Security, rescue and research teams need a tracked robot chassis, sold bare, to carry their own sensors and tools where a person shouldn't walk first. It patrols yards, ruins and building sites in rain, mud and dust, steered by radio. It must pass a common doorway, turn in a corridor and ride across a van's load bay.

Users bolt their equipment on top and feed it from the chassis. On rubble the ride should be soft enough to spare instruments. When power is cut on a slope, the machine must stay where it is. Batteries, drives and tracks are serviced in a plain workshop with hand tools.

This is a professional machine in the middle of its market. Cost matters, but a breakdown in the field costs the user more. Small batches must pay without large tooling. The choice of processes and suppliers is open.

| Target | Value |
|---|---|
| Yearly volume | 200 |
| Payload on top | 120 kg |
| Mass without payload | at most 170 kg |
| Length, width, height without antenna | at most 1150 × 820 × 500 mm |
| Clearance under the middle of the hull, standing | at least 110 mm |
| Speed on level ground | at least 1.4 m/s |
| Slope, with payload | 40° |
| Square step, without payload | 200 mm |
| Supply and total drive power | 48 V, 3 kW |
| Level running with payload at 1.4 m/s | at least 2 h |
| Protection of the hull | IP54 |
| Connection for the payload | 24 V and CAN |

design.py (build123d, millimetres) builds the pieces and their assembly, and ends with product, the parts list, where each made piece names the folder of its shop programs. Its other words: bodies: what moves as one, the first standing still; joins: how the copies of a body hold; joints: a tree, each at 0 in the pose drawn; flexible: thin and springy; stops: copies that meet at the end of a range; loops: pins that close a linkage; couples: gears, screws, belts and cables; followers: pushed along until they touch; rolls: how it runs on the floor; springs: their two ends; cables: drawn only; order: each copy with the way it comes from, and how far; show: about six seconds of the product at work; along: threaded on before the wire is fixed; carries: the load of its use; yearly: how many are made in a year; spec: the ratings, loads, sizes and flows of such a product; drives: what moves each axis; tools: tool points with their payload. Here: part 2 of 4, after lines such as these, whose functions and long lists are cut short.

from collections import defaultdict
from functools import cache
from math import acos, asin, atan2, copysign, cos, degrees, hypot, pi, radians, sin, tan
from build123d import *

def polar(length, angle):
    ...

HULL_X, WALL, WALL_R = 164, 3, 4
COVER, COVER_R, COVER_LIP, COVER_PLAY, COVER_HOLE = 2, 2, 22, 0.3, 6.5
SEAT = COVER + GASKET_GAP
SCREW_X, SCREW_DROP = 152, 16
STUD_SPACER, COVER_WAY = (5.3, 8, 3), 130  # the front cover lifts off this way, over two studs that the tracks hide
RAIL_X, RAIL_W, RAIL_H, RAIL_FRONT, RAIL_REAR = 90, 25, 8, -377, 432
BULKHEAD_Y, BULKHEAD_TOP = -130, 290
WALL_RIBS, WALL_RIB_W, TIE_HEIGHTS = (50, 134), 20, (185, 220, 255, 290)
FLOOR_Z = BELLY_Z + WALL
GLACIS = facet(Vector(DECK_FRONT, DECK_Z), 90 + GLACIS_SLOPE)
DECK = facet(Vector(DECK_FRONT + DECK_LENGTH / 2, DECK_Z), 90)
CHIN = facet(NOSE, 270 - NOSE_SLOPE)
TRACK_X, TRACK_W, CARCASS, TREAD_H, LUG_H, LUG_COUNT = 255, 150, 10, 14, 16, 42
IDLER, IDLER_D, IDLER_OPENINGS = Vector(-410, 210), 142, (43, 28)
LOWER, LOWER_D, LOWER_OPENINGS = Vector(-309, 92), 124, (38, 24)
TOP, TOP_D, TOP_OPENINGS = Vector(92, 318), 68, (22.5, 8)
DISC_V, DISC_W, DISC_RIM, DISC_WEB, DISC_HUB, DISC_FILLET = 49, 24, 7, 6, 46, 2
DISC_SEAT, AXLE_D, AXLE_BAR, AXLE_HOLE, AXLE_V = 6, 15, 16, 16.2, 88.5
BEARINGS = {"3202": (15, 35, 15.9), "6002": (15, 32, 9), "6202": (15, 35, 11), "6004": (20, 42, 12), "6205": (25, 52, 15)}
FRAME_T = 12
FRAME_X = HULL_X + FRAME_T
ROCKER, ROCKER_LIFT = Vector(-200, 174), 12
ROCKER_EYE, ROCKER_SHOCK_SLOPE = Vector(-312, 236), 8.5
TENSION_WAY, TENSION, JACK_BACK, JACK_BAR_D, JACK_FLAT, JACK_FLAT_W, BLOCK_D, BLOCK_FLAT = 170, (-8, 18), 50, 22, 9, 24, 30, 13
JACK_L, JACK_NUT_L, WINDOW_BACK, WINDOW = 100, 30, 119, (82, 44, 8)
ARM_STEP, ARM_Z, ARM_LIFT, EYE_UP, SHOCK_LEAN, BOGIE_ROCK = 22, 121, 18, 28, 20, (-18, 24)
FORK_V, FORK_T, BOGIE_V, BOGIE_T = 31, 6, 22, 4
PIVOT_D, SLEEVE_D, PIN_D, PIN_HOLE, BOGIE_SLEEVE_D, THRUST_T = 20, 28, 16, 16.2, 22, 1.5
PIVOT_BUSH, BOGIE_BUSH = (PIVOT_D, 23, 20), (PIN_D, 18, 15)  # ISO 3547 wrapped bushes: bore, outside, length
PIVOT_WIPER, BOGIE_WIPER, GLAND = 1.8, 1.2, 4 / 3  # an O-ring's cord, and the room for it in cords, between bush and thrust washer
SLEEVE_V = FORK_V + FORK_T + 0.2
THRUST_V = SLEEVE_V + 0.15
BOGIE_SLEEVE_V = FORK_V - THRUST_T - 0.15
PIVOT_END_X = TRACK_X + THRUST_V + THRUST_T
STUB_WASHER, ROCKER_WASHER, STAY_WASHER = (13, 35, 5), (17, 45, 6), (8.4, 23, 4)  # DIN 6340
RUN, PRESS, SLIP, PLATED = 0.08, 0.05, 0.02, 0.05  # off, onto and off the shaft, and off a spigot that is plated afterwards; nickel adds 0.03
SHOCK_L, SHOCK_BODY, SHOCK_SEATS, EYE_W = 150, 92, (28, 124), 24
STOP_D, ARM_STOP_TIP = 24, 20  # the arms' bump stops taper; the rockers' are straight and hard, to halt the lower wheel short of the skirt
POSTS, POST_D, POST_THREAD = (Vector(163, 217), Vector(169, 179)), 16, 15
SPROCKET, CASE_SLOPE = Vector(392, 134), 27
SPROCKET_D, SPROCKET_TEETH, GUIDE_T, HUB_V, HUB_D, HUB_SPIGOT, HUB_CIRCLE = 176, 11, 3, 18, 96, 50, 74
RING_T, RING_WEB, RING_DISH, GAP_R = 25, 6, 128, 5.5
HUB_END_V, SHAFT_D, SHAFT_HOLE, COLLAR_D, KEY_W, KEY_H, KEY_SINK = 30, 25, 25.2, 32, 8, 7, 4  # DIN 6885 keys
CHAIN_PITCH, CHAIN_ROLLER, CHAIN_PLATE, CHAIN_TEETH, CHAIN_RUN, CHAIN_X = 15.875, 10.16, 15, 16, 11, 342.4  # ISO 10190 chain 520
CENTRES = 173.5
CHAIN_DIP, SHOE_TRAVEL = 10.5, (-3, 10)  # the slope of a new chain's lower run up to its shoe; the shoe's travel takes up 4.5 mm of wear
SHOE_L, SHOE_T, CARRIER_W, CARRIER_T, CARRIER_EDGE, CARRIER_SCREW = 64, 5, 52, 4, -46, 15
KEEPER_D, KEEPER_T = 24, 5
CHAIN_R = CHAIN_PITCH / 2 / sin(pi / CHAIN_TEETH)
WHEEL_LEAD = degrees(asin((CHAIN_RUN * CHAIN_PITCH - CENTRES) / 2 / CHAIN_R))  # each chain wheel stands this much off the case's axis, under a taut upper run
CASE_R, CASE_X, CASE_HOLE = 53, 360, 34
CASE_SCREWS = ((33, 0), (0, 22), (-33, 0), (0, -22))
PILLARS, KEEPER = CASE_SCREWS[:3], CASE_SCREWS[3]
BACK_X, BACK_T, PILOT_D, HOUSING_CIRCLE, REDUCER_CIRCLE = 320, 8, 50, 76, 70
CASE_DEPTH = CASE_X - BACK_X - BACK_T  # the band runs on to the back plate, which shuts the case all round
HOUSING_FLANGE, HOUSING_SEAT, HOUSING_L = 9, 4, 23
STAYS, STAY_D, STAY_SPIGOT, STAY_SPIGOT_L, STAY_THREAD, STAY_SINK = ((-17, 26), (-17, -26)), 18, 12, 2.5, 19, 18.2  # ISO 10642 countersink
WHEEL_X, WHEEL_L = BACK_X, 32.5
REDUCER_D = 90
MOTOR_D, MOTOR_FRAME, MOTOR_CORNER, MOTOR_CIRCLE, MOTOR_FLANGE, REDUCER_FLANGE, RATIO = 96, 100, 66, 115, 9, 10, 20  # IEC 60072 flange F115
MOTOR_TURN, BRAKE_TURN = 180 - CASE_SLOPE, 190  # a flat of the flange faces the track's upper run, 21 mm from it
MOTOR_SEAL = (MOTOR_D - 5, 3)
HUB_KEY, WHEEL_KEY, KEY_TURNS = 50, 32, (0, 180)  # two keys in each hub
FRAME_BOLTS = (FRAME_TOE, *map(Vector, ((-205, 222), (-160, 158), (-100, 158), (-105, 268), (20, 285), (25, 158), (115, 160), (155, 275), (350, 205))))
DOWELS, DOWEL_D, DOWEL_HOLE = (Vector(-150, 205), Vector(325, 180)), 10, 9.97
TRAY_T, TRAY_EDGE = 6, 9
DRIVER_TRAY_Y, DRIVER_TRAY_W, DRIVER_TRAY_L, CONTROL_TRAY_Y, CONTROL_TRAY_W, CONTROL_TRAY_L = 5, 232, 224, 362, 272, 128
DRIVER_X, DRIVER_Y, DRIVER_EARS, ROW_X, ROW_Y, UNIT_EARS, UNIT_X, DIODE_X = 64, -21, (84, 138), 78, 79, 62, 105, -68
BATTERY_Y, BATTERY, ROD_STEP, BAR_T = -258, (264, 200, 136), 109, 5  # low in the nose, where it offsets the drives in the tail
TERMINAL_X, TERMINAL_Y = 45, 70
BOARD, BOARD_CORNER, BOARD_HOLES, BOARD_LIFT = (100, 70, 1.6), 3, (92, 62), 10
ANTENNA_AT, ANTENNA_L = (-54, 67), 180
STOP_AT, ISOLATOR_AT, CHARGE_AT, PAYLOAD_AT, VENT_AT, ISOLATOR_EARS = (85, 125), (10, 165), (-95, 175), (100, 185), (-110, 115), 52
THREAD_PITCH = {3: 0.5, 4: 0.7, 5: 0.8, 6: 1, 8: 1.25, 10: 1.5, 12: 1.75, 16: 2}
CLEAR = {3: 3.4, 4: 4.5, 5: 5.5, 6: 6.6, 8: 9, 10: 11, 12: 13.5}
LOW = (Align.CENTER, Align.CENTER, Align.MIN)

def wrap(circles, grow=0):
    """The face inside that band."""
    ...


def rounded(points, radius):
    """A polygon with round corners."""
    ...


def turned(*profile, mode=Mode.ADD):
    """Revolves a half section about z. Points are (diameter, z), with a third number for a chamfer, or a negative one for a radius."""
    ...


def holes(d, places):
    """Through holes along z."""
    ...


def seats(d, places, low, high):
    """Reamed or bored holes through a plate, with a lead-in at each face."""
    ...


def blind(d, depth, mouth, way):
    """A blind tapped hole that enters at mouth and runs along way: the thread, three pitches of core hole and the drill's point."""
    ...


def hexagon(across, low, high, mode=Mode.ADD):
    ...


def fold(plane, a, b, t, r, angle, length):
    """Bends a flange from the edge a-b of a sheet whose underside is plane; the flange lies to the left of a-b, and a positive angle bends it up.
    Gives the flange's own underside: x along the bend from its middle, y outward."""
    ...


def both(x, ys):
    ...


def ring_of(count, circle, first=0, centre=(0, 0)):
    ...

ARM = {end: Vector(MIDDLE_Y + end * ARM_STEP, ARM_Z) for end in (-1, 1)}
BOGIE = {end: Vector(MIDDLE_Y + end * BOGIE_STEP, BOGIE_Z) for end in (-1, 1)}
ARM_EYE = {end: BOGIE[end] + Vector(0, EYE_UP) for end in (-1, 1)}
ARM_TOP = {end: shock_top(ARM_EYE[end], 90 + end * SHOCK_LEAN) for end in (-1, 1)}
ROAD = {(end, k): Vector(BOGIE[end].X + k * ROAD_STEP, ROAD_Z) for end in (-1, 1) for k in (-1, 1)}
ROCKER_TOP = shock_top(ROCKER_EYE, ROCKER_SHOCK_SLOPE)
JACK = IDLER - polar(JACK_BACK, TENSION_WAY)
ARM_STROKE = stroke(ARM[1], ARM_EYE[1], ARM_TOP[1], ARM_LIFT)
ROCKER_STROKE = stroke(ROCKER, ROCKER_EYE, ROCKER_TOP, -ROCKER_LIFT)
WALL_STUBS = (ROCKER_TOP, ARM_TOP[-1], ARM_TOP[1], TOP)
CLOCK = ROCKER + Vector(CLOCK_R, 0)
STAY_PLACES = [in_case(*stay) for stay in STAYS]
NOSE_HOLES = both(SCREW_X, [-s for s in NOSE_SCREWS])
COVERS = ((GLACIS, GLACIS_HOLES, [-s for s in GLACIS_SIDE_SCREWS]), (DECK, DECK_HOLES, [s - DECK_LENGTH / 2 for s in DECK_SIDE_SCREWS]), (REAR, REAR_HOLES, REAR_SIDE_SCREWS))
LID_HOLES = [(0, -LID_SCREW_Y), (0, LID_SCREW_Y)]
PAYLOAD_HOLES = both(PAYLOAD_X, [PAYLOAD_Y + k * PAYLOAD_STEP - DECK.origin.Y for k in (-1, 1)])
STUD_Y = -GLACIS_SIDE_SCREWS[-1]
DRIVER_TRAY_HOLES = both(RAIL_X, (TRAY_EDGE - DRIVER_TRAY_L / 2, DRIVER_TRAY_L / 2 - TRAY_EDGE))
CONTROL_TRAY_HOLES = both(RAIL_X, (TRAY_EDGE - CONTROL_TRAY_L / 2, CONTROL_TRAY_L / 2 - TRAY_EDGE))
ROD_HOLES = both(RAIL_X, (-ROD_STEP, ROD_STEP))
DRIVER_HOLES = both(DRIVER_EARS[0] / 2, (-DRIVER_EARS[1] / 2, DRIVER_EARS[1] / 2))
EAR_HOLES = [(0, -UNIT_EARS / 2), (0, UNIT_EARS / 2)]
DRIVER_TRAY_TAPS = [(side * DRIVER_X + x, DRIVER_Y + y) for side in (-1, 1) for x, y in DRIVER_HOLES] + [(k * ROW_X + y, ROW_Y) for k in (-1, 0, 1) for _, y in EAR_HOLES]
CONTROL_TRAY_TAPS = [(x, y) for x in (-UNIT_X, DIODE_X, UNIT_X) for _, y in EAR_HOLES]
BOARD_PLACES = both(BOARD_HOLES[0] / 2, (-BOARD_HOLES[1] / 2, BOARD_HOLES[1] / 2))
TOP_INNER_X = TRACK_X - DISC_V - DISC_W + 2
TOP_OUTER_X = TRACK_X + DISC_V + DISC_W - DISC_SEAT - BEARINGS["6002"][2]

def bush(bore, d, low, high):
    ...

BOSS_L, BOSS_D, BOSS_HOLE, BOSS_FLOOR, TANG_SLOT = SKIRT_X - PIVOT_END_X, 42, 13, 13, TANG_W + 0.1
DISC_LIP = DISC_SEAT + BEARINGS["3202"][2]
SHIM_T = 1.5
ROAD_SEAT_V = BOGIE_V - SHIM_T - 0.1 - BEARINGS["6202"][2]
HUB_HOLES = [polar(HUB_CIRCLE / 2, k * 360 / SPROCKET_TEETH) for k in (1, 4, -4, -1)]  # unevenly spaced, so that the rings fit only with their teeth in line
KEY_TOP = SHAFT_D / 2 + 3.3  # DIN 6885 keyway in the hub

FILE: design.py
@cache
def make_sprocket_hub():
    with BuildPart() as part:
        turned((SHAFT_D, -HUB_END_V, 0.5), (HUB_SPIGOT, -HUB_END_V, 1), (HUB_SPIGOT, -HUB_V), (HUB_D, -HUB_V, 0.5), (HUB_D, HUB_V, 0.5), (HUB_SPIGOT, HUB_V), (HUB_SPIGOT, HUB_END_V, 1), (SHAFT_D, HUB_END_V, 0.5))
        Box(2 * KEY_TOP, KEY_W, 2 * HUB_END_V, mode=Mode.SUBTRACT)
        holes(8, HUB_HOLES)  # M8
    return part.part


@cache
def make_sprocket_ring():
    """Its teeth carry the track's inner face and push one row of lugs over their whole width; it is dished round the bearing housing."""
    r, bore = SPROCKET_D / 2, HUB_SPIGOT + 0.4
    with BuildPart() as part:
        turned((bore, 0, 0.5), (SPROCKET_D, 0, 0.5), (SPROCKET_D, RING_T, 0.5), (RING_DISH, RING_T, 0.5), (RING_DISH, RING_WEB), (bore, RING_WEB, 0.5))
        with BuildSketch() as outline:
            Circle(r)
            with PolarLocations(0, SPROCKET_TEETH):
                add(rounded([(r - LUG_H - 2, -6.5), (r + 10, -18), (r + 10, 18), (r - LUG_H - 2, 6.5)], GAP_R), mode=Mode.SUBTRACT)
            fillet([v for v in outline.vertices() if hypot(v.X, v.Y) > r - 0.1 and abs(v.Y) > 0.1], 3)
        extrude(amount=RING_T, mode=Mode.INTERSECT)
        holes(CLEAR[8], HUB_HOLES)
    return part.part


@cache
def make_sprocket_guide():
    """Runs between the rows of lugs and keeps the track on the sprocket."""
    with BuildPart() as part:
        with BuildSketch():
            Circle(SPROCKET_D / 2 - 1)
        extrude(amount=GUIDE_T)
        holes(HUB_SPIGOT + 0.4, [(0, 0)])
        holes(CLEAR[8], HUB_HOLES)
    return part.part


def keyseats(x, length):
    """Two DIN 6885 seats, on the +x and -x sides of a 25 mm shaft, about z = x."""
    for turn in KEY_TURNS:
        with BuildSketch(Plane.YZ.rotated((0, 0, turn)).offset(SHAFT_D / 2 - KEY_SINK)) as seat:
            with Locations((0, x)):
                SlotOverall(length, KEY_W, rotation=90)
        extrude(seat.sketch, KEY_H + 1, mode=Mode.SUBTRACT)


INNER_BEARING_X, OUTER_BEARING_X = FRAME_X + HOUSING_SEAT, BACK_X - HOUSING_SEAT - BEARINGS["6205"][2]
SHAFT_END_X, WHEEL_KEY_X, END_THREAD = WHEEL_X + WHEEL_KEY, WHEEL_X + WHEEL_KEY / 2, 20
WHEEL_SEAT = WHEEL_KEY + KEY_W  # the square-ended keys bear over their whole length, in seats that are open at the shaft's end


@cache
def make_sprocket_shaft():
    """z is the distance from the robot's middle. The outer bearing locates it; it floats in the inner one."""
    collar = INNER_BEARING_X + BEARINGS["6205"][2] + 1
    with BuildPart() as part:
        turned((0, INNER_BEARING_X - 1), (SHAFT_D, INNER_BEARING_X - 1, 1), (SHAFT_D, collar), (COLLAR_D, collar, 0.5), (COLLAR_D, TRACK_X - HUB_END_V, 0.5), (SHAFT_D, TRACK_X - HUB_END_V), (SHAFT_D, SHAFT_END_X, 0.5), (0, SHAFT_END_X))
        blind(10, END_THREAD, (0, 0, SHAFT_END_X), (0, 0, -1))
        keyseats(TRACK_X, HUB_KEY)
        keyseats(WHEEL_KEY_X, WHEEL_SEAT)
    return part.part


@cache
def make_hub_spacer():
    with BuildPart() as part:
        bush(SHAFT_HOLE, COLLAR_D, 0, OUTER_BEARING_X - TRACK_X - HUB_END_V)
    return part.part


@cache
def make_chain_spacer():
    with BuildPart() as part:
        bush(SHAFT_HOLE, COLLAR_D, 0, WHEEL_X - BACK_X + HOUSING_SEAT)
    return part.part


HOUSING_RING = HOUSING_SEAT + BEARINGS["6205"][2]
HOUSING_GROOVE = (BEARINGS["6205"][1], 55, HOUSING_RING, HOUSING_RING + 2.15)  # DIN 472: bore, groove, from, to


@cache
def make_bearing_housing():
    """For a 6205 bearing and a DIN 472 ring."""
    seat, groove, near, far = HOUSING_GROOVE
    with BuildPart() as part:
        turned((44, -4, 0.5), (PILOT_D - SLIP, -4, 0.5), (PILOT_D - SLIP, 0), (90, 0, 0.5), (90, HOUSING_FLANGE, 0.5), (64, HOUSING_FLANGE), (64, HOUSING_L, 0.5), (seat, HOUSING_L, 0.5),
               (seat, far), (groove, far), (groove, near), (seat, near), (seat, HOUSING_SEAT), (44, HOUSING_SEAT))
        holes(CLEAR[6], ring_of(4, HOUSING_CIRCLE, 45))
    return part.part


CASE_ENDS, CARRIER_SCREWS = [(-CENTRES / 2, 0), (CENTRES / 2, 0)], both(CARRIER_SCREW, [0])
BACK_REDUCER_HOLES, BACK_HOUSING_HOLES = ring_of(4, REDUCER_CIRCLE, MOTOR_TURN + 45 + CASE_SLOPE, CASE_ENDS[0]), ring_of(4, HOUSING_CIRCLE, 45, CASE_ENDS[1])


@cache
def make_back_plate():
    """Holds the sprocket's outer bearing off the reducer's nose, against the pull of the chain."""
    with BuildPart() as part:
        with BuildSketch():
            SlotCenterToCenter(CENTRES, 2 * (CASE_R - COVER - 0.5))
        extrude(amount=BACK_T)
        seats(PILOT_D, CASE_ENDS, 0, BACK_T)
        seats(STAY_SPIGOT, STAYS, 0, BACK_T)
        with Locations(*[(x, y, BACK_T - STAY_SINK / 2) for x, y in STAYS]):
            Cone(0, STAY_SINK / 2, STAY_SINK / 2, align=LOW, mode=Mode.SUBTRACT)
        holes(CLEAR[6], BACK_REDUCER_HOLES)
        holes(8, CARRIER_SCREWS)  # M8
        holes(6, BACK_HOUSING_HOLES)  # M6
        holes(5, CASE_SCREWS)  # M5; the plate is turned over for the other side, and the lowest hole stays empty
    return part.part


def chain_pins():
    """The chain's pins in the case, anticlockwise from the rear wheel's foot; the lower run rises over the shoe on its three middle links."""
    half = [k * 360 / CHAIN_TEETH for k in range(CHAIN_TEETH // 2 + 1)]
    pins = [Vector(CASE_ENDS[1]) + polar(CHAIN_R, a - 90 - WHEEL_LEAD) for a in half]
    pins += [pins[-1] - Vector(k * CHAIN_PITCH, 0) for k in range(1, CHAIN_RUN)]
    pins += [Vector(CASE_ENDS[0]) + polar(CHAIN_R, a + 90 + WHEEL_LEAD) for a in half]
    for k in range(CHAIN_RUN - 1):
        pins.append(pins[-1] + polar(CHAIN_PITCH, CHAIN_DIP * max(-1, min(1, (CHAIN_RUN // 2 - k) / 2))))
    return pins


@cache
def make_chain_shoe():
    """A crowned rail between the chain's plates, on which the rollers of the lower run roll."""
    bend = CHAIN_PITCH / 2 / sin(radians(CHAIN_DIP / 4))
    centre = chain_pins()[-(CHAIN_RUN // 2)].Y - bend * cos(radians(CHAIN_DIP / 4))
    with BuildPart() as part:
        with BuildSketch() as outline:
            with Locations((0, CARRIER_EDGE)):
                Rectangle(SHOE_L, -CARRIER_EDGE, align=(Align.CENTER, Align.MIN))
            with Locations((0, centre)):
                Circle(bend - CHAIN_ROLLER / 2, mode=Mode.INTERSECT)
            fillet(outline.vertices().group_by(Axis.Y)[-1], 6)
        extrude(amount=SHOE_T)
    return part.part


@cache
def make_shoe_carrier():
    """Passes behind the chain and is clamped to the back plate through two slots; the shoe is welded on its flange."""
    foot, (back, travel) = CARRIER_EDGE + CARRIER_T, SHOE_TRAVEL
    with BuildPart() as part:
        with BuildSketch() as outline:
            with Locations((0, foot)):
                Rectangle(CARRIER_W, 9 - back - foot, align=(Align.CENTER, Align.MIN))
            fillet(outline.vertices().group_by(Axis.Y)[-1], 5)
            with Locations((0, PILLARS[1][1] - travel)):
                SlotOverall(14, 12, rotation=90, mode=Mode.SUBTRACT)  # clears the upper pillar
            with Locations(*[(x, y - (back + travel) / 2) for x, y in CARRIER_SCREWS]):
                SlotCenterToCenter(travel - back, 8.5, rotation=90, mode=Mode.SUBTRACT)
        extrude(amount=CARRIER_T)
        fold(Plane.XY, (CARRIER_W / 2, foot), (-CARRIER_W / 2, foot), CARRIER_T, CARRIER_T, 90, 14)
    return part.part


@cache
def make_chain_keeper():
    """A pad inside the case, which keeps a slack chain from leaving its shoe."""
    with BuildPart() as part:
        with BuildSketch():
            Circle(KEEPER_D / 2)
        extrude(amount=KEEPER_T)
        holes(5, [(0, 0)])  # M5
    return part.part


@cache
def make_stay():
    length, spigot = BACK_X - FRAME_X, STAY_SPIGOT - RUN
    low, high = -STAY_SPIGOT_L, length + STAY_SPIGOT_L
    with BuildPart() as part:
        turned((0, low), (spigot, low, 0.3), (spigot, 0), (STAY_D, 0, 0.3), (STAY_D, length, 0.3), (spigot, length), (spigot, high, 0.3), (0, high))
        blind(8, STAY_THREAD, (0, 0, low), (0, 0, 1))
        blind(8, STAY_THREAD, (0, 0, high), (0, 0, -1))
    return part.part


@cache
def make_case_face():
    with BuildPart() as part:
        with BuildSketch():
            SlotCenterToCenter(CENTRES, 2 * CASE_R)
        extrude(amount=COVER)
        holes(CASE_HOLE, CASE_ENDS)
        holes(CLEAR[5], CASE_SCREWS)
    return part.part


BAND_GAP = 0.2


@cache
def make_case_band():
    """One strip, rolled at both ends of the case and closed on its lower run."""
    with BuildPart() as part:
        with BuildSketch():
            SlotCenterToCenter(CENTRES, 2 * CASE_R)
            SlotCenterToCenter(CENTRES, 2 * (CASE_R - COVER), mode=Mode.SUBTRACT)
            with Locations((0, -CASE_R)):
                Rectangle(BAND_GAP, 3 * COVER, mode=Mode.SUBTRACT)
        extrude(amount=CASE_DEPTH - COVER)
    return part.part


# ---------------------------------------------------------------- trays and board

@cache
def make_driver_tray():
    with BuildPart() as part:
        with BuildSketch():
            RectangleRounded(DRIVER_TRAY_W, DRIVER_TRAY_L, 6)
        extrude(amount=TRAY_T)
        holes(7, DRIVER_TRAY_HOLES)
        holes(4, DRIVER_TRAY_TAPS)  # M4
    return part.part


@cache
def make_control_tray():
    with BuildPart() as part:
        with BuildSketch():
            RectangleRounded(CONTROL_TRAY_W, CONTROL_TRAY_L, 6)
        extrude(amount=TRAY_T)
        holes(7, CONTROL_TRAY_HOLES)
        holes(4, CONTROL_TRAY_TAPS)  # M4
        holes(3, BOARD_PLACES)  # M3
    return part.part


@cache
def make_battery_tray():
    """Four lips keep the battery from sliding; the bars' screws pass through its ears."""
    x, y = BATTERY[0] / 2 + 1 - COVER_R, BATTERY[1] / 2 + 1 - COVER_R
    with BuildPart() as part:
        with BuildSketch():
            Rectangle(2 * x, 2 * y)
            with Locations(*both(RAIL_X, [0])):
                RectangleRounded(RAIL_W, 2 * ROD_STEP + 20, 5)
        extrude(amount=COVER)
        for side in (-1, 1):
            fold(Plane.XY, (side * x, side * (y - 10)), (side * x, -side * (y - 10)), COVER, COVER_R, 90, 14)
            fold(Plane.XY, (-side * 60, side * y), (side * 60, side * y), COVER, COVER_R, 90, 14)
        holes(7, ROD_HOLES)
    return part.part


@cache
def make_battery_bar():
    with BuildPart() as part:
        with BuildSketch():
            RectangleRounded(22, 2 * ROD_STEP + 22, 5)
        extrude(amount=BAR_T)
        holes(7, [(0, -ROD_STEP), (0, ROD_STEP)])
    return part.part


@cache
def make_control_board():
    with BuildPart() as part:
        with BuildSketch():
            RectangleRounded(*BOARD[:2], BOARD_CORNER)
        extrude(amount=BOARD[2])
        holes(3.2, BOARD_PLACES)
    return part.part


# ---------------------------------------------------------------- bought units

def motor_flange(low, thick):
    with BuildSketch(Plane.XY.offset(low)) as square:
        Rectangle(MOTOR_FRAME, MOTOR_FRAME)
        Circle(MOTOR_CORNER, mode=Mode.INTERSECT)
    extrude(square.sketch, thick)
    holes(CLEAR[8], ring_of(4, MOTOR_CIRCLE, 45))


def socket(x0, x1, z, d):
    """A round plug socket along x."""
    with Locations(((x0 + x1) / 2, 0, z)):
        Cylinder(d / 2, abs(x1 - x0), rotation=(0, 90, 0))


# Along the motor and the reducer, z is the distance from the robot's middle.
MOTOR_FACE = FRAME_X + MOTOR_FLANGE
SEAL_X, MOTOR_BACK, BRAKE_BACK, ENCODER_BACK, POWER_PLUG_X, BRAKE_PLUG_X, ENCODER_PLUG_X, PLUG_R = HULL_X + 4, 58, 28, 6, 69, 43, 17, 46


@cache
def make_motor_stator():
    body = MOTOR_D - 0.1
    with BuildPart() as part:
        turned((15.2, MOTOR_BACK), (78, MOTOR_BACK, 1), (78, 80), (body, 80, 2), (body, SEAL_X - 2), (MOTOR_SEAL[0], SEAL_X - 2), (MOTOR_SEAL[0], SEAL_X + 2), (body, SEAL_X + 2), (body, MOTOR_FACE),
               (95, MOTOR_FACE), (95, MOTOR_FACE + 3), (20.2, MOTOR_FACE + 3), (20.2, 168), (65, 168), (65, 86), (15.2, 86))
        motor_flange(FRAME_X, MOTOR_FLANGE)
        holes(20.2, [(0, 0)])
        socket(36, PLUG_R, POWER_PLUG_X, 20)
    return part.part


@cache
def make_motor_rotor():
    with BuildPart() as part:
        turned((0, ENCODER_BACK + 5), (8, ENCODER_BACK + 5), (8, BRAKE_BACK + 1), (20.1, BRAKE_BACK + 1), (20.1, 86.1), (40, 86.1), (40, 92), (64, 92), (64, 162), (40, 162), (40, 167.9),
               (20.1, 167.9), (20.1, MOTOR_FACE + 3), (19, MOTOR_FACE + 3), (19, MOTOR_FACE + 40, 1), (0, MOTOR_FACE + 40))
        with Locations((9, 0, MOTOR_FACE + 23)):
            Box(6, 6, 28)  # DIN 6885 key
    return part.part


@cache
def make_motor_brake():
    with BuildPart() as part:
        turned((20.4, BRAKE_BACK), (84, BRAKE_BACK, 1.5), (84, 46), (76, 46), (76, 52), (84, 52), (84, MOTOR_BACK), (20.4, MOTOR_BACK))
        socket(-36, -PLUG_R, BRAKE_PLUG_X - 4, 12)
    return part.part


@cache
def make_motor_encoder():
    with BuildPart() as part:
        turned((0, ENCODER_BACK), (58, ENCODER_BACK, 2), (58, BRAKE_BACK), (8.4, BRAKE_BACK), (8.4, ENCODER_BACK + 4), (0, ENCODER_BACK + 4))
        socket(26, PLUG_R - 8, ENCODER_PLUG_X, 15)
    return part.part


@cache
def make_reducer_case():
    with BuildPart() as part:
        motor_flange(MOTOR_FACE, REDUCER_FLANGE)
        turned((0, MOTOR_FACE + 4), (REDUCER_D, MOTOR_FACE + 4), (REDUCER_D, 232), (REDUCER_D - 2, 233), (REDUCER_D, 234), (REDUCER_D, 284), (REDUCER_D - 2, 285), (REDUCER_D, 286),
               (REDUCER_D, BACK_X, 1), (PILOT_D - SLIP, BACK_X), (PILOT_D - SLIP, BACK_X + 3, 0.5), (44, BACK_X + 3), (44, BACK_X - 1), (0, BACK_X - 1))
        turned((0, MOTOR_FACE), (95.04, MOTOR_FACE), (95.04, MOTOR_FACE + 4), (30, MOTOR_FACE + 4), (30, MOTOR_FACE + 7.9), (40.1, MOTOR_FACE + 7.9), (40.1, 232), (16.2, 232), (16.2, 261.9), (66, 261.9), (66, 288.1), (32.1, 288.1), (32.1, BACK_X), (0, BACK_X), mode=Mode.SUBTRACT)
        with Locations(*[(p.X, p.Y, BACK_X - 14) for p in ring_of(4, REDUCER_CIRCLE, 45)]):
            Cylinder(6 / 2, 14, align=LOW, mode=Mode.SUBTRACT)  # M6
    return part.part


@cache
def make_reducer_input():
    with BuildPart() as part:
        turned((19, MOTOR_FACE + 8), (40, MOTOR_FACE + 8), (40, 231.9), (16, 231.9), (16, 261.5), (0, 261.5), (0, MOTOR_FACE + 42), (19, MOTOR_FACE + 42))
        with Locations((9.3, 0, MOTOR_FACE)):
            Box(6, 6, 40, align=LOW, mode=Mode.SUBTRACT)  # keyway
    return part.part


@cache
def make_reducer_output():
    with BuildPart() as part:
        turned((0, 262), (65, 262), (65, 288), (32, 288), (32, WHEEL_X), (SHAFT_D, WHEEL_X), (SHAFT_D, SHAFT_END_X, 0.5), (0, SHAFT_END_X))
        blind(10, END_THREAD, (0, 0, SHAFT_END_X), (0, 0, -1))
        keyseats(WHEEL_KEY_X, WHEEL_SEAT)
    return part.part


@cache
def make_chain_wheel():
    nose = BACK_X + BACK_T + 0.5 - WHEEL_X
    with BuildPart() as part:
        with BuildSketch(Plane.XY.offset(CHAIN_X - WHEEL_X)):
            Circle(44.5)
            with PolarLocations(0, CHAIN_TEETH):
                add(wrap([((CHAIN_R, 0), 5.15), ((CHAIN_R + 8, 0), 9)]), mode=Mode.SUBTRACT)
        extrude(amount=2.9, both=True)
        turned((0, 0), (40, 0, 0.5), (40, nose), (48, nose, 0.5), (48, WHEEL_L, 0.5), (0, WHEEL_L))
        holes(SHAFT_D, [(0, 0)])
        Box(2 * KEY_TOP, KEY_W, 100, mode=Mode.SUBTRACT)
    return part.part


@cache
def make_chain():
    pins = chain_pins()
    links = [Location((a + b) / 2, degrees(atan2((b - a).Y, (b - a).X))) for a, b in zip(pins, pins[1:] + pins[:1])]
    with BuildPart() as part:
        with Locations(*pins):
            Cylinder(CHAIN_ROLLER / 2, 6.6)
            Cylinder(5.3 / 2, 18.7)
        for first, z in ((0, 3.2), (0, -5.2), (1, 6.4), (1, -8.4)):
            with BuildSketch(Plane.XY.offset(z)):
                with Locations(*links[first::2]):
                    SlotCenterToCenter(CHAIN_PITCH, CHAIN_PLATE)
            extrude(amount=2)
    return part.part


def eye(z, width):
    with Locations((0, 0, z)):
        Cylinder(13, EYE_W - 4, rotation=(0, 90, 0))
        Cylinder(10.5, width, rotation=(0, 90, 0))
        Cylinder(PIN_D / 2, 100, rotation=(0, 90, 0), mode=Mode.SUBTRACT)


# An absorber is drawn along z from its upper eye, fully out.
@cache
def make_shock_body():
    with BuildPart() as part:
        turned((0, 10), (18, 10), (26, 15), (26, SHOCK_SEATS[0] - 7), (46, SHOCK_SEATS[0] - 7, 1), (46, SHOCK_SEATS[0]), (26, SHOCK_SEATS[0]), (26, SHOCK_BODY), (10.1, SHOCK_BODY),
               (10.1, SHOCK_BODY - 8), (20, SHOCK_BODY - 8), (20, 40), (0, 40))
        eye(0, EYE_W)
    return part.part


@cache
def make_shock_rod():
    with BuildPart() as part:
        turned((0, SHOCK_BODY - 16), (19.9, SHOCK_BODY - 16), (19.9, SHOCK_BODY - 8), (10, SHOCK_BODY - 8), (10, SHOCK_SEATS[1]), (43, SHOCK_SEATS[1]), (43, SHOCK_SEATS[1] + 3),
               (18, SHOCK_SEATS[1] + 7), (18, SHOCK_L - 9), (0, SHOCK_L - 9))
        eye(SHOCK_L, 2 * BOGIE_V - 1)
    return part.part


@cache
def make_shock_spring():
    (low, high), wire, turns = SHOCK_SEATS, 7, 8.5
    with BuildPart() as part:
        with BuildLine():
            coil = Helix((high - low - wire) / turns, high - low - wire, 18, center=(0, 0, low + wire / 2))
        with BuildSketch(Plane(coil @ 0, z_dir=coil % 0)):
            Circle(wire / 2)
        sweep(is_frenet=True)
    return part.part


def bump_stop(travel, tip):
    with BuildPart() as part:
        turned((10, SHOCK_BODY + travel), (tip, SHOCK_BODY + travel), (STOP_D, SHOCK_SEATS[1]), (10, SHOCK_SEATS[1]))
    return part.part


@cache
def make_battery():
    with BuildPart() as part:
        with BuildSketch():
            RectangleRounded(*BATTERY[:2], 8)
        extrude(amount=BATTERY[2])
        fillet(part.edges().group_by(Axis.Z)[0] + part.edges().group_by(Axis.Z)[-1], 3)
        with Locations(*[(x, y, BATTERY[2]) for x, y in both(TERMINAL_X, [TERMINAL_Y])]):
            Cylinder(12, 6, align=LOW)
            Cylinder(4, 22, align=LOW)  # M8 terminals
        with Locations((0, 0, BATTERY[2] - 35)):
            Box(110, 76, 35, align=LOW, mode=Mode.SUBTRACT)
        with Locations((0, 0, BATTERY[2] - 10)):
            Box(114, 18, 10, align=LOW)  # grip
    return part.part


@cache
def make_fuse():
    with BuildPart() as part:
        Box(22, 22, 20, align=LOW)
        with Locations((0, 16, 8)):
            Box(14, 14, 12, align=LOW)
        Cylinder(4, 17, align=LOW, mode=Mode.SUBTRACT)  # M8
    return part.part


DRIVER_H, DRIVER_PLUGS = 48, {"plus": (-34, 44), "minus": (-14, 44), "motor": (24, 42), "encoder": (26, 8), "can in": (-30, -46), "can out": (30, -46)}


@cache
def make_driver():
    with BuildPart() as part:
        Box(100, 150, 4, align=LOW)
        Box(100, 120, 36, align=LOW)
        with Locations(*[(x, -16, 36) for x in range(-45, 10, 9)]):
            Box(3, 40, 8, align=LOW)
        for name, (x, y) in DRIVER_PLUGS.items():
            with Locations((x, y, 0)):
                Cylinder(11 if name == "motor" else 7, DRIVER_H, align=LOW)
        holes(CLEAR[4], DRIVER_HOLES)
    return part.part


def eared_unit(width, length, height, posts):
    """A cased unit on a foot with two ears, with terminals (x, y) on top."""
    with BuildPart() as part:
        with BuildSketch():
            RectangleRounded(min(width, 24), UNIT_EARS + 12, 5)
        extrude(amount=4)
        with BuildSketch():
            RectangleRounded(width, length, 6)
        extrude(amount=height)
        with Locations(*[(x, y, height) for x, y in posts]):
            Cylinder(5, 8, align=LOW)
        holes(CLEAR[4], EAR_HOLES)
    return part.part


CONTACTOR, BUS, FUSE_BLOCK, CONVERTER, RECEIVER, DIODE = (46, 46, 56), (32, 50, 18), (32, 50, 34), (60, 50, 30), (36, 48, 15), (24, 50, 20)
CONTACTOR_POSTS, BUS_POSTS, FUSE_POSTS = ((0, 14), (14, -2), (-14, -2), (0, -15)), both(8, (-16, 0, 16)), both(8, (-16, 16))
CONVERTER_POSTS, RECEIVER_POSTS, DIODE_POSTS = ((18, -12), (0, -12), (-18, 10)), ((8, 14), (-6, -14)), ((0, 14), (6, -14), (-6, -14))


@cache
def make_tilt_sensor():
    """Sits in the middle of the control board, clear of its plugs."""
    with BuildPart() as part:
        Box(16, 16, 4, align=LOW)
    return part.part


def panel_part(d, reach, *outside):
    """A part that a nut holds in a panel: outside is its half section above the panel, d and reach its threaded neck below."""
    with BuildPart() as part:
        turned((0, -reach), (d - 3, -reach), (d - 3, -14), (d, -14), (d, 0), *outside)
    return part.part


PANEL_REACH = 30


@cache
def make_antenna():
    return panel_part(6.35, PANEL_REACH - 10, (12, 0), (12, 8), (11, 9), (11, 40), (12, 55), (10.5, 110), (6, 128), (5, ANTENNA_L, -2), (0, ANTENNA_L))


@cache
def make_stop_button():
    return panel_part(22, PANEL_REACH, (30, 0), (30, 9), (20, 9), (20, 16), (40, 16), (40, 25, -4), (0, 28))


@cache
def make_socket():
    return panel_part(20, PANEL_REACH, (27, 0), (27, 3), (22, 3), (22, 5), (25, 5), (25, 17, 2), (0, 17))


@cache
def make_vent():
    return panel_part(12, 15, (17, 0), (17, 7, 2), (0, 7))


@cache
def make_isolator():
    with BuildPart() as part:
        with BuildSketch():
            RectangleRounded(66, 66, 6)
        extrude(amount=4)
        turned((0, -30), (52, -30), (52, 4), (44, 4), (42, 14, 2), (0, 14))
        with Locations((0, 0, 14)):
            Box(40, 10, 12, align=LOW)
        with Locations((14, 0, -42), (-14, 0, -42)):
            Cylinder(6, 12, align=LOW)
        holes(CLEAR[4], both(ISOLATOR_EARS / 2, (-ISOLATOR_EARS / 2, ISOLATOR_EARS / 2)))
    return part.part


# The transmitter lies face up; y runs from its foot to its head. Rows: y, width, underside, face.
TRANSMITTER_ROWS = ((0, 122, 9, 58), (10, 134, 3, 62), (28, 138, 6, 64), (52, 148, 22, 66), (90, 154, 25, 68), (135, 156, 27, 68), (165, 150, 29, 66), (180, 130, 35, 61))
CROWN, SHELL_SEAM = 7, 47
STICKS, STICK_Z = both(42, [122]), 54
SWITCHES = [Pos(side * x, y, z) * Rot(tilt, side * lean, 0) for side in (-1, 1) for x, y, z, tilt, lean in ((62, 150, 59, 0, 0), (58, 168, 57, -55, 10), (52, 178, 46, -90, 0))]
STAND_Y, STAND_W, STAND_H = 140, 100, 29


def crowned(width, low, high):
    """A section of the transmitter: flat back, arched face."""
    half, shoulder = width / 2, high - CROWN
    with BuildSketch() as section:
        with BuildLine():
            Polyline((-half, shoulder), (-half, low), (half, low), (half, shoulder))
            ThreePointArc((half, shoulder), (0, high), (-half, shoulder))
        make_face()
        fillet(section.vertices(), min(10, (shoulder - low) / 2 - 2))
    return section.sketch


@cache
def make_transmitter():
    with BuildPart() as part:
        loft([Plane.XZ.offset(-y) * crowned(width, low, high) for y, width, low, high in TRANSMITTER_ROWS], ruled=True)
        with BuildSketch(Plane.XY.offset(SHELL_SEAM)):
            with Locations((0, TRANSMITTER_ROWS[1][0])):
                Rectangle(200, 200, align=(Align.CENTER, Align.MIN))
            edge = [(width / 2 - 1, y - 1) for y, width, _, _ in TRANSMITTER_ROWS]
            Polygon(*edge, *[(-x, y) for x, y in reversed(edge)], align=None, mode=Mode.SUBTRACT)
        extrude(amount=0.8, mode=Mode.SUBTRACT)  # the seam between the shells
        _, width, low, high = TRANSMITTER_ROWS[0]
        with BuildSketch(Plane.XZ):
            add(crowned(width - 6, low + 3, high - 3))
            add(crowned(width - 8, low + 4, high - 4), mode=Mode.SUBTRACT)  # battery door
            with Locations((-38, 39)):
                RectangleRounded(18, 12, 4)
                RectangleRounded(16, 10, 3, mode=Mode.SUBTRACT)  # port cover
        extrude(amount=-1, mode=Mode.SUBTRACT)
        with Locations(*[(x, y, STICK_Z) for x, y in STICKS]):
            Cone(20, 28, 15, align=LOW, mode=Mode.SUBTRACT)
        with Locations((0, 45, 61)):
            Box(78, 44, 8, align=LOW, mode=Mode.SUBTRACT)  # display
        with Locations(*[(x, 11, 0) for x in (-48, 48)]):
            Box(10, 12, 8, align=LOW)  # feet
        with Locations(*[(x, 160, 58) for x in (-22, 22)]):
            Cylinder(5, 18, align=LOW)  # knobs
        with Locations((52, 62, 56)):
            Cylinder(12, 11, align=LOW)  # dial
        with Locations((0, 108, 60)):
            Box(10, 24, 13, align=LOW)  # strap eye and power switch
        with Locations(*SWITCHES):
            Cylinder(2, 12, mode=Mode.SUBTRACT)
        with Locations(*[(x, y, 0) for x, y in both(STAND_W / 2, [STAND_Y])]):
            Cylinder(2.5, STAND_H + 3, align=LOW)  # stand
        with Locations((0, STAND_Y, 2)):
            Box(STAND_W, 4, 4)
    return part.part


@cache
def make_stick():
    with BuildPart() as part:
        turned((0, 0), (14, 0), (5, 6), (5, 12), (8, 12), (8, 32, 1), (0, 32))
    return part.part


@cache
def make_switch():
    with BuildPart() as part:
        turned((0, -6), (4, -6), (4, 6), (3, 8), (5, 25, 1), (0, 25))
    return part.part


# ---------------------------------------------------------------- standard parts

KEYS = {3: 2.5, 4: 3, 5: 4, 6: 5, 8: 6, 10: 8, 12: 10, 16: 14}


@cache
def cap_screw(d, length):
    head = {4: 7, 5: 8.5, 6: 10, 8: 13, 10: 16, 12: 18, 16: 24}[d]
    with BuildPart() as part:
        turned((0, -length), (d, -length, 0.5), (d, 0), (head, 0), (head, d, d / 10), (0, d))
        hexagon(KEYS[d], 0.45 * d, d, Mode.SUBTRACT)
    return part.part

@cache
def button_screw(d, length):
    head, high = {3: 5.7, 4: 7.6, 5: 9.5, 6: 10.5, 8: 14, 10: 17.5}[d], 0.55 * d
    with BuildPart() as part:
        turned((0, -length), (d, -length, 0.4), (d, 0), (head, 0), (head, 0.15 * high), (0.88 * head, 0.5 * high), (0.7 * head, 0.82 * high), (0.48 * head, high), (0, high))
        hexagon({3: 2, 4: 2.5, 5: 3, 6: 4, 8: 5, 10: 6}[d], 0.35 * high, high, Mode.SUBTRACT)
    return part.part


@cache
def flanged_screw():
    with BuildPart() as part:
        turned((0, -16), (6, -16, 0.4), (6, 0), (13.6, 0), (13.6, 1.2, 0.3), (10, 1.2), (8.6, 2.4), (5.4, 3.3), (0, 3.3))
        hexagon(4, 1, 3.3, Mode.SUBTRACT)
    return part.part


@cache
def countersunk_screw(d, length):
    with BuildPart() as part:
        turned((0, -length), (d, -length, 0.6), (d, -0.62 * d), (2.24 * d, 0), (0, 0))
        hexagon(KEYS[d] - 1, -0.44 * d, 0, Mode.SUBTRACT)
    return part.part


@cache
def hex_bolt(d, length, across, high):
    with BuildPart() as part:
        turned((0, -length), (d, -length, 0.6), (d, 0), (0, 0))
        hexagon(across, 0, high)
    return part.part


@cache
def nut(d, across, high, collar=0):
    with BuildPart() as part:
        hexagon(across, 0, high)
        turned((0, 0), (across, 0), (1.16 * across, 0.05 * across), (1.16 * across, high - 0.05 * across), (across, high), (0, high), mode=Mode.INTERSECT)
        if collar:
            turned((0, high), (0.94 * across, high), (0.94 * across, high + collar, -collar / 2), (0, high + collar))
        holes(d, [(0, 0)])
    return part.part


@cache
def washer(bore, d, thick):
    with BuildPart() as part:
        turned((bore, 0), (d, 0), (d, thick), (bore, thick))
    return part.part


@cache
def pin(d, low, high):
    with BuildPart() as part:
        turned((0, low), (d, low, d / 10), (d, high, d / 10), (0, high))
    return part.part


@cache
def standoff(d, across, length, stud):
    with BuildPart() as part:
        hexagon(across, 0, length)
        turned((0, -stud), (d, -stud, 0.3), (d, 0), (0, 0))
        with Locations((0, 0, length - 2.2 * d)):
            Cylinder(d / 2, 2.2 * d, align=LOW, mode=Mode.SUBTRACT)
    return part.part


@cache
def thumb_screw():
    with BuildPart() as part:
        turned((0, -16), (5, -16, 0.4), (5, 0), (11, 0), (11, 10, 1), (0, 10))
    return part.part


@cache
def bearing_ring(size, outer):
    bore, d, width = BEARINGS[size]
    split = round(bore + 0.32 * (d - bore), 1)
    with BuildPart() as part:
        if outer:
            turned((split + 0.1, 0.3), (d - 5, 0.3), (d - 5, 0), (d, 0, 0.4), (d, width, 0.4), (d - 5, width), (d - 5, width - 0.3), (split + 0.1, width - 0.3))
        else:
            turned((bore, 0, 0.4), (split, 0), (split, width), (bore, width, 0.4))
    return part.part


@cache
def circlip(groove, inside, thick):
    with BuildPart() as part:
        turned((inside, 0), (groove, 0), (groove, thick), (inside, thick))
        Box(groove, 9, 10, align=(Align.MIN, Align.CENTER, Align.CENTER), mode=Mode.SUBTRACT)
    return part.part


@cache
def key(length, round_ends):
    with BuildPart() as part:
        with BuildSketch(Plane.YZ.offset(SHAFT_D / 2 - KEY_SINK)):
            SlotOverall(length, KEY_W, rotation=90) if round_ends else Rectangle(KEY_W, length)
        extrude(amount=KEY_H)
    return part.part


@cache
def wrapped_bush(bore, d, length):
    """As it is sold, 0.04 over its seat."""
    with BuildPart() as part:
        bush(bore, d + 0.04, 0, length)
    return part.part


@cache
def o_ring(bore, cord):
    with BuildPart() as part:
        Torus((bore + cord) / 2, cord / 2)
    return part.part


# ---------------------------------------------------------------- where each copy goes, what it moves with, and in what order

places, bodies = defaultdict(list), {"hull": []}
joins, joints, stops, loops, couples, followers, springs, drives, order = ([] for _ in range(9))
UP, DOWN, ACROSS = (0, 0, 1), (0, 0, -1), (1, 0, 0)


def put(piece, place, body="hull"):
    """Places one more copy of a piece, and gives its name."""
    places[piece].append(place)
    bodies.setdefault(body, []).append(f"{piece}-{len(places[piece])}")
    return bodies[body][-1]


def step(copies, way, travel):
    return {"put": [copies] if isinstance(copies, str) else list(copies), "from": list(way), "travel": travel}


def group(name, *steps):
    order.append({"group": name, "steps": list(steps)})
    return "@" + name


def join(kind, copy, *others):
    joins.extend([copy, other, kind] for other in others)


def point(x, at):
    return Vector(x, at.X, at.Y)


def axial(side, x, at, turn=0, way=1):
    """A place at the distance x from the middle, with z pointing outward (way -1: inward) and its own x turned in the side view."""
    return Plane(point(side * x, at), x_dir=point(0, polar(1, turn)), z_dir=(side * way, 0, 0)).location


def flat(side, x, thick, at=Vector(), turn=0):
    """The place of a plate that lies the same way round on both sides, from x to x + thick."""
    return axial(1, x if side > 0 else -x - thick, at, turn)


def hinge(name, on, x, at, axis=1, **more):
    joints.append({"name": name, "type": "hinge", "on": on, "moves": name, "at": point(x, at), "axis": (axis, 0, 0), **more})


def bearing(size, place, fixed, turning, outer_turns=True):
    inner = put(f"Bearing {size} inner ring", place, fixed if outer_turns else turning)
    return inner, put(f"Bearing {size} outer ring", place, turning if outer_turns else fixed)


def on(plane, at, z=0, turn=Location()):
    """A place on a facet of the hull, z above its skin."""
    return plane.location * Pos(at[0], at[1], z) * turn


FLIP = Rot(180, 0, 0)


def with_nuts(name, sheet, *rows, more=()):
    """A sheet of the hull with the covers' nuts welded all round behind its holes; the nuts of a row all face one way. more: steps that bring other welded parts."""
    steps = [*[step([put("Cover nut", place * Rot(0, 0, 90)) for place in row], Plane(row[0]).z_dir, 10) for row in rows], *more]
    join("weld", sheet, *[copy for each in steps for copy in each["put"]])
    return group(name, {"put": [sheet]}, *steps)


def fit_hull():
    """All seams are TIG-welded tight, the slits at the ledges' ends too, and dressed flat under the gaskets."""
    tub, under = put("Tub", Location()), -SEAT - WALL
    order.append({"put": [with_nuts("tub", tub, [on(CHIN, at, -COVER - WALL, FLIP) for at in NOSE_HOLES])]})
    rails = [put("Floor rail", Pos(side * RAIL_X, 0, FLOOR_Z)) for side in (1, -1)]
    bulkhead = put("Bulkhead", Plane((0, BULKHEAD_Y, FLOOR_Z), x_dir=ACROSS, z_dir=(0, -1, 0)).location)
    frame = put("Deck frame", on(DECK, (0, 0), under))
    join("weld", tub, *rails, bulkhead)
    order.extend([step(rails, UP, 200), step(bulkhead, UP, 200)])
    for side, name, _ in SIDES:
        wall, x = put(f"{name.title()} side", Plane.YZ.offset(side * HULL_X).location), side * (HULL_X - WALL)
        rows = [[on(plane, (x, y), -SCREW_DROP, Rot(0, -side * 90, 0)) for plane, _, ys in COVERS for y in ys]]
        rows += [[on(plane, at, under, FLIP) for at in tops if at[0] * side > 0] for plane, tops, _ in COVERS]
        ribs = [put("Wall rib", Plane((x, y, FLOOR_Z), x_dir=(-side, 0, 0), z_dir=(0, side, 0)).location) for y in WALL_RIBS]
        nuts = step([put("Frame nut", axial(side, HULL_X - WALL, at, way=-1)) for at in FRAME_BOLTS], (-side, 0, 0), 15)
        bosses = step([put("Payload boss", on(DECK, at, under)) for at in PAYLOAD_HOLES if at[0] * side > 0], DOWN, 20)
        join("weld", tub, wall, *ribs)
        join("weld", wall, bulkhead, frame, *ribs)
        order.append(step(with_nuts(f"{name} side", wall, *rows, more=(nuts, bosses)), (side, 0, 0), 60))
        order.extend({"put": [rib], "path": [(-side * 30, 0, 0), (0, 0, 280)]} for rib in ribs)
    order.append(step(with_nuts("deck frame", frame, [on(DECK, at, under, FLIP) for at in LID_HOLES]), UP, 40))
    for side, _, _ in SIDES:
        for piece, x in (("Stud spacer", HULL_X), ("Cover screw", HULL_X + STUD_SPACER[2])):
            order.append(step(put(piece, on(GLACIS, (side * x, STUD_Y), -SCREW_DROP, Rot(0, side * 90, 0))), (side, 0, 0), 20))


def fit_frame(side, name):
    """Stubs, posts and stays are screwed to the frame plate on the bench; the plate is then bolted to the hull from outside."""
    # The plate is bedded on flange sealant, which closes the wall's holes; the film has no piece of its own
    out, inward = (side, 0, 0), (-side, 0, 0)
    plate = put("Frame plate", axial(1, side * (HULL_X + FRAME_T / 2), Vector()))
    dowels, clock = [put("Dowel", axial(side, HULL_X - WALL, at)) for at in DOWELS], put("Stub dowel", axial(side, FRAME_X - 6, CLOCK))
    join("press", plate, *dowels, clock)
    small = (*WALL_STUBS, *ARM.values())
    standing = (("Rocker stub", [ROCKER]), ("Pivot stub", ARM.values()), ("Shock stub", (ROCKER_TOP, *ARM_TOP.values())), ("Roller stub", [TOP]), ("Stay", STAY_PLACES), ("Skirt post", POSTS))
    washers = (("Rocker washer", 0, [ROCKER]), ("Stub washer", 0, small), ("Stay washer", 0, STAY_PLACES))
    screws = (("Rocker screw", ROCKER_WASHER[2], [ROCKER]), ("Stub screw", STUB_WASHER[2], small), ("Stay screw", STAY_WASHER[2], STAY_PLACES), ("Post screw", 0, POSTS))
    behind = [step([put(piece, axial(side, HULL_X - off, at, way=-1)) for piece, off, spots in kinds for at in spots], inward, 40) for kinds in (washers, screws)]
    unit = group(f"{name} frame", {"put": [plate]}, step(dowels, inward, 20), step(clock, out, 20), step([put(piece, axial(side, FRAME_X, at)) for piece, spots in standing for at in spots], out, 30), *behind)
    order.append(step(unit, out, 40))
    for piece, x in (("Washer M10", FRAME_X), ("Frame screw", FRAME_X + 2)):
        order.append(step([put(piece, axial(side, x, at)) for at in FRAME_BOLTS], out, 170))


def lined(piece, side, at, body, size, cord, end_v):
    """A sleeve with a PTFE-lined bush pressed into each end, and an O-ring before each bush that keeps the dirt out: its copy, and the group."""
    sleeve, kind, gland = put(f"{piece} sleeve", axial(side, TRACK_X, at), body), f"{body} sleeve", GLAND * cord
    steps = [{"put": [sleeve]}]
    for way in (-1, 1):
        liner = put(f"{piece} bush", axial(side, TRACK_X + way * (end_v - gland - size[2]), at, way=way), body)
        join("press", sleeve, liner)
        steps += [step(liner, (side * way, 0, 0), 30), step(put(f"{piece} wiper", axial(side, TRACK_X + way * (end_v - gland / 2), at), body), (side * way, 0, 0), 10)]
    return sleeve, group(kind, *steps)


def fit_shock(side, name, arm, top, lower, travel, stop):
    """An absorber from its stub to a pin of the arm: the piston ends the drop, the bump stop the lift."""
    x, way = side * TRACK_X, point(0, (lower - top).normalized())
    place, body, rod = Plane(point(x, top), x_dir=ACROSS, z_dir=way).location, f"{name} shock", f"{name} shock rod"
    parts = [put("Shock body", place, body), put("Shock rod", place, rod), put("Shock spring", place, body), put(stop, place, rod)]
    hinge(body, "hull", x, top)
    joints.append({"name": rod, "type": "slide", "on": body, "moves": rod, "at": point(x, lower), "axis": -way, "range": [0, travel]})
    loops.append({"between": [rod, arm], "at": point(x, lower), "axis": ACROSS})
    springs.append({"copy": parts[2], "from": [body, point(x, top) + way * SHOCK_SEATS[0]], "to": [rod, point(x, top) + way * SHOCK_SEATS[1]]})
    stops.append({"joint": arm, "at": 0, "between": parts[:2]})
    stops.append({"joint": arm, "at": next(j for j in joints if j["name"] == arm)["range"][1], "between": [parts[0], parts[3]]})
    return parts


def mount(side, unit, pivot, top, inner, cap):
    """Slides an arm or the rocker onto its stub between two thrust washers, and its absorber onto the upper stub."""
    out, eye_x = (side, 0, 0), TRACK_X + EYE_W / 2 + 0.2
    order.append(step(put(inner, axial(side, TRACK_X - THRUST_V - THRUST_T, pivot)), out, 100))
    order.append(step(unit, out, 220))
    order.append(step(put("Thrust washer", axial(side, TRACK_X + THRUST_V, pivot)), out, 60))
    order.append(step([put(cap, axial(side, PIVOT_END_X, pivot)), put("Eye washer", axial(side, eye_x, top))], out, 80))
    order.append(step([put("Stub screw", axial(side, PIVOT_END_X + (BOSS_FLOOR if cap == "Skirt boss" else STUB_WASHER[2]), pivot)), put("Axle screw", axial(side, eye_x + 2, top))], out, 80))


def fit_arm(side, end, name, track):
    """A swing arm with its bogie, two road wheels and absorber."""
    x, out, inward, arm, bogie = side * TRACK_X, (side, 0, 0), (-side, 0, 0), f"{name} arm", f"{name} bogie"
    hinge(arm, "hull", x, ARM[end], end, range=[0, ARM_LIFT], holds_by="load")
    hinge(bogie, arm, x, BOGIE[end], -end, range=list(BOGIE_ROCK), holds_by="load", after={arm: ARM_LIFT})
    wheels, axles = [], [ROAD[end, k] for k in (-1, 1)]
    for at, which in zip(axles, ("first", "second")):
        body, middle = f"{bogie} {which} wheel", axial(side, TRACK_X, at)
        hinge(body, bogie, x, at)
        core, tyre, axle = put("Road wheel", middle, body), put("Road tyre", middle, body), put("Road axle", middle, bogie)
        pairs = [bearing("6202", axial(side, TRACK_X + way * ROAD_SEAT_V, at, way=way), bogie, body) for way in (1, -1)]
        shims = [put("Shim", axial(side, TRACK_X + way * (BOGIE_V - SHIM_T - 0.1), at, way=way), bogie) for way in (1, -1)]
        join("overmould", tyre, core)
        join("press", core, *[outer for _, outer in pairs])
        wheels.append(group(body, {"put": [core]}, step(tyre, out, 50), step(pairs[0], out, 30), step(pairs[1], inward, 30), step(axle, out, 60), step(shims[0], out, 10), step(shims[1], inward, 10)))
        free_wheels.append((body, tyre, name.split()[0], track))

    def plates(piece, v, at, body):
        return [put(piece, axial(end, end * side * (TRACK_X + way * v), at, 90 - 90 * end), body) for way in (-1, 1)]

    def pairs_of(piece, v, spots, body):
        return [step([put(piece, axial(side, TRACK_X + way * v, at, way=way), body) for at in spots], (side * way, 0, 0), 30) for way in (-1, 1)]

    cheeks, (sleeve, hub) = plates("Bogie plate", BOGIE_V + BOGIE_T / 2, BOGIE[end], bogie), lined("Bogie", side, BOGIE[end], bogie, BOGIE_BUSH, BOGIE_WIPER, BOGIE_SLEEVE_V)
    join("press", sleeve, *cheeks)
    truck = group(bogie, {"put": cheeks[:1]}, step(hub, out, 20), *[step(wheel, out, 20) for wheel in wheels], step(cheeks[1], out, 20), *pairs_of("Pin screw", BOGIE_V + BOGIE_T, axles, bogie))
    forks, (sleeve, hub) = plates("Arm plate", FORK_V + FORK_T / 2, ARM[end], arm), lined("Pivot", side, ARM[end], arm, PIVOT_BUSH, PIVOT_WIPER, SLEEVE_V)
    join("press", sleeve, *forks)
    pins = [put("Arm pin", axial(side, TRACK_X, at), arm) for at in (BOGIE[end], ARM_EYE[end])]
    stops.extend({"joint": bogie, "at": at, "between": [cheeks[1], pins[1]]} for at in BOGIE_ROCK)
    shock = fit_shock(side, name, arm, ARM_TOP[end], ARM_EYE[end], ARM_STROKE, "Arm bump stop")
    unit = group(arm, {"put": [truck]}, step(shock, UP, 60), step(pins, out, 80), *pairs_of("Bogie washer", FORK_V - THRUST_T, [BOGIE[end]], arm),
                 step(forks[0], inward, 20), step(hub, out, 80), step(forks[1], out, 20), *pairs_of("Pin screw", FORK_V + FORK_T, (BOGIE[end], ARM_EYE[end]), arm))
    mount(side, unit, ARM[end], ARM_TOP[end], "Thrust washer", "Stub washer")


def fit_discs(side, name, piece, at, turn, carrier, track):
    """An axle through the rocker with a disc at each end; the two nuts clamp rings, spacers, plates and tube together. The outer disc goes on after the track."""
    steps = [step(put("Wheel axle", axial(side, TRACK_X, at), carrier), (side, 0, 0), 180)]
    for way, which, stage in ((1, "outer", after_track[side]), (-1, "inner", steps)):
        body, along = f"{name} {which} disc", (side * way, 0, 0)
        spot = lambda v, turn=0: axial(side, TRACK_X + way * v, at, turn, way)
        hinge(body, carrier, side * (TRACK_X + way * (DISC_V + DISC_W / 2)), at)
        wheel, pair, ring = put(piece, spot(DISC_V, turn), body), bearing("3202", spot(DISC_V + DISC_SEAT), carrier, body), put("Disc circlip", spot(DISC_V + DISC_SEAT - 1.5), body)
        join("press", wheel, pair[1])
        unit = group(body, {"put": [wheel]}, step(pair, (-side * way, 0, 0), 30), step(ring, (-side * way, 0, 0), 15))
        stage += [step(put("Wheel spacer", spot(FORK_V + FORK_T), carrier), along, 60), step(unit, along, 50), step(put("Washer M12", spot(DISC_V + DISC_LIP), carrier), along, 30),
                  step(put("Wheel nut", spot(DISC_V + DISC_LIP + 2.5), carrier), along, 30)]
        free_wheels.append((body, wheel, name.split()[0], track))
    return steps


def fit_rocker(side, name, track):
    """The rocker with the lower front wheel, the idler and its tensioner."""
    x, out, inward, rocker = side * TRACK_X, (side, 0, 0), (-side, 0, 0), f"{name} rocker"
    slider, jack, lock, way = f"{name} tension", f"{name} jack screw", f"{name} jack nut", point(0, polar(1, TENSION_WAY))
    hinge(rocker, "hull", x, ROCKER, -1, range=[0, ROCKER_LIFT])
    plates = [put("Rocker plate", axial(1, x + side * k * (FORK_V + FORK_T / 2), Vector()), rocker) for k in (-1, 1)]
    sleeve, hub = lined("Pivot", side, ROCKER, rocker, PIVOT_BUSH, PIVOT_WIPER, SLEEVE_V)
    join("press", sleeve, *plates)
    tube, eye_pin = put("Axle tube", axial(side, TRACK_X, LOWER), rocker), put("Arm pin", axial(side, TRACK_X, ROCKER_EYE), rocker)
    spacers = [put("Eye spacer", axial(side, TRACK_X + k * (BOGIE_V - 0.3), ROCKER_EYE, way=k), rocker) for k in (-1, 1)]
    bar, pushed = put("Jack bar", axial(side, TRACK_X, JACK, TENSION_WAY + 180), rocker), put("Tension block", axial(side, TRACK_X, IDLER, TENSION_WAY + 180), slider)
    behind = lambda back: Plane(point(x, IDLER) - way * back, x_dir=ACROSS, z_dir=-way).location
    screw, jam = put("Jack screw", behind(BLOCK_FLAT + JACK_L), jack), put("Jack nut", behind(JACK_BACK + JACK_FLAT), lock)
    turns = [k / THREAD_PITCH[10] * 360 for k in TENSION]
    # The ranges of screw and nut are those they work in; nothing stops either, and the screw can be turned right out with its nut on
    joints.append({"name": jack, "type": "screw", "on": rocker, "moves": jack, "at": point(x, JACK), "axis": way, "pitch": THREAD_PITCH[10], "range": turns, "after": {lock: -turns[1]}})
    joints.append({"name": lock, "type": "screw", "on": jack, "moves": lock, "at": point(x, JACK), "axis": way, "pitch": THREAD_PITCH[10], "range": [-turns[1], 0]})
    joints.append({"name": slider, "type": "slide", "on": rocker, "moves": slider, "at": point(x, IDLER), "axis": way, "range": list(TENSION)})
    stops.extend({"joint": slider, "at": at, "between": [plates[0], f"Wheel axle-{len(places['Wheel axle']) + 2}"]} for at in TENSION)
    # The track pulls the block against the screw's tip; once it is set, the axle nuts clamp the slide too
    followers.append({"joint": slider, "between": [pushed, screw], "toward": -1})
    shock = fit_shock(side, rocker, rocker, ROCKER_TOP, ROCKER_EYE, ROCKER_STROKE, "Rocker bump stop")
    adjuster = group(jack, {"put": [screw]}, step(jam, way, JACK_L), step(bar, way, JACK_L))
    screws = [step([put("Pin screw", axial(side, TRACK_X + k * (FORK_V + FORK_T), at, way=k), rocker) for at in (ROCKER_EYE, JACK)], (side * k, 0, 0), 30) for k in (-1, 1)]
    unit = group(rocker, {"put": plates[:1]}, step(hub, out, 20), step([tube, eye_pin], out, 20), step(adjuster, out, 20), step(pushed, out, 70), step(spacers[0], out, 70), step(shock, out, 70), step(spacers[1], out, 20),
                 step(plates[1], out, 20), *screws, *fit_discs(side, f"{name} lower", "Lower disc", LOWER, 170, rocker, track), *fit_discs(side, f"{name} idler", "Idler disc", IDLER, 0, slider, track))
    mount(side, unit, ROCKER, ROCKER_TOP, "Rocker thrust washer", "Skirt boss")


def fit_top_roller(side, name, track):
    out, body, end = (side, 0, 0), f"{name} top roller", TOP_OUTER_X + BEARINGS["6002"][2]
    hinge(body, "hull", side * TRACK_X, TOP)
    spool = put("Top roller", axial(side, TRACK_X, TOP), body)
    inner, outer = bearing("6004", axial(side, TOP_INNER_X + 0.3, TOP), "hull", body), bearing("6002", axial(side, TOP_OUTER_X, TOP), "hull", body)
    join("press", spool, inner[1], outer[1])
    unit = group(body, {"put": [spool]}, step(inner, (-side, 0, 0), 25), step(outer, out, 25))
    order.extend([step(unit, out, 180), step(put("Washer M12", axial(side, end, TOP)), out, 30), step(put("Wheel nut", axial(side, end + 2.5, TOP)), out, 30)])
    free_wheels.append((body, spool, name, track))
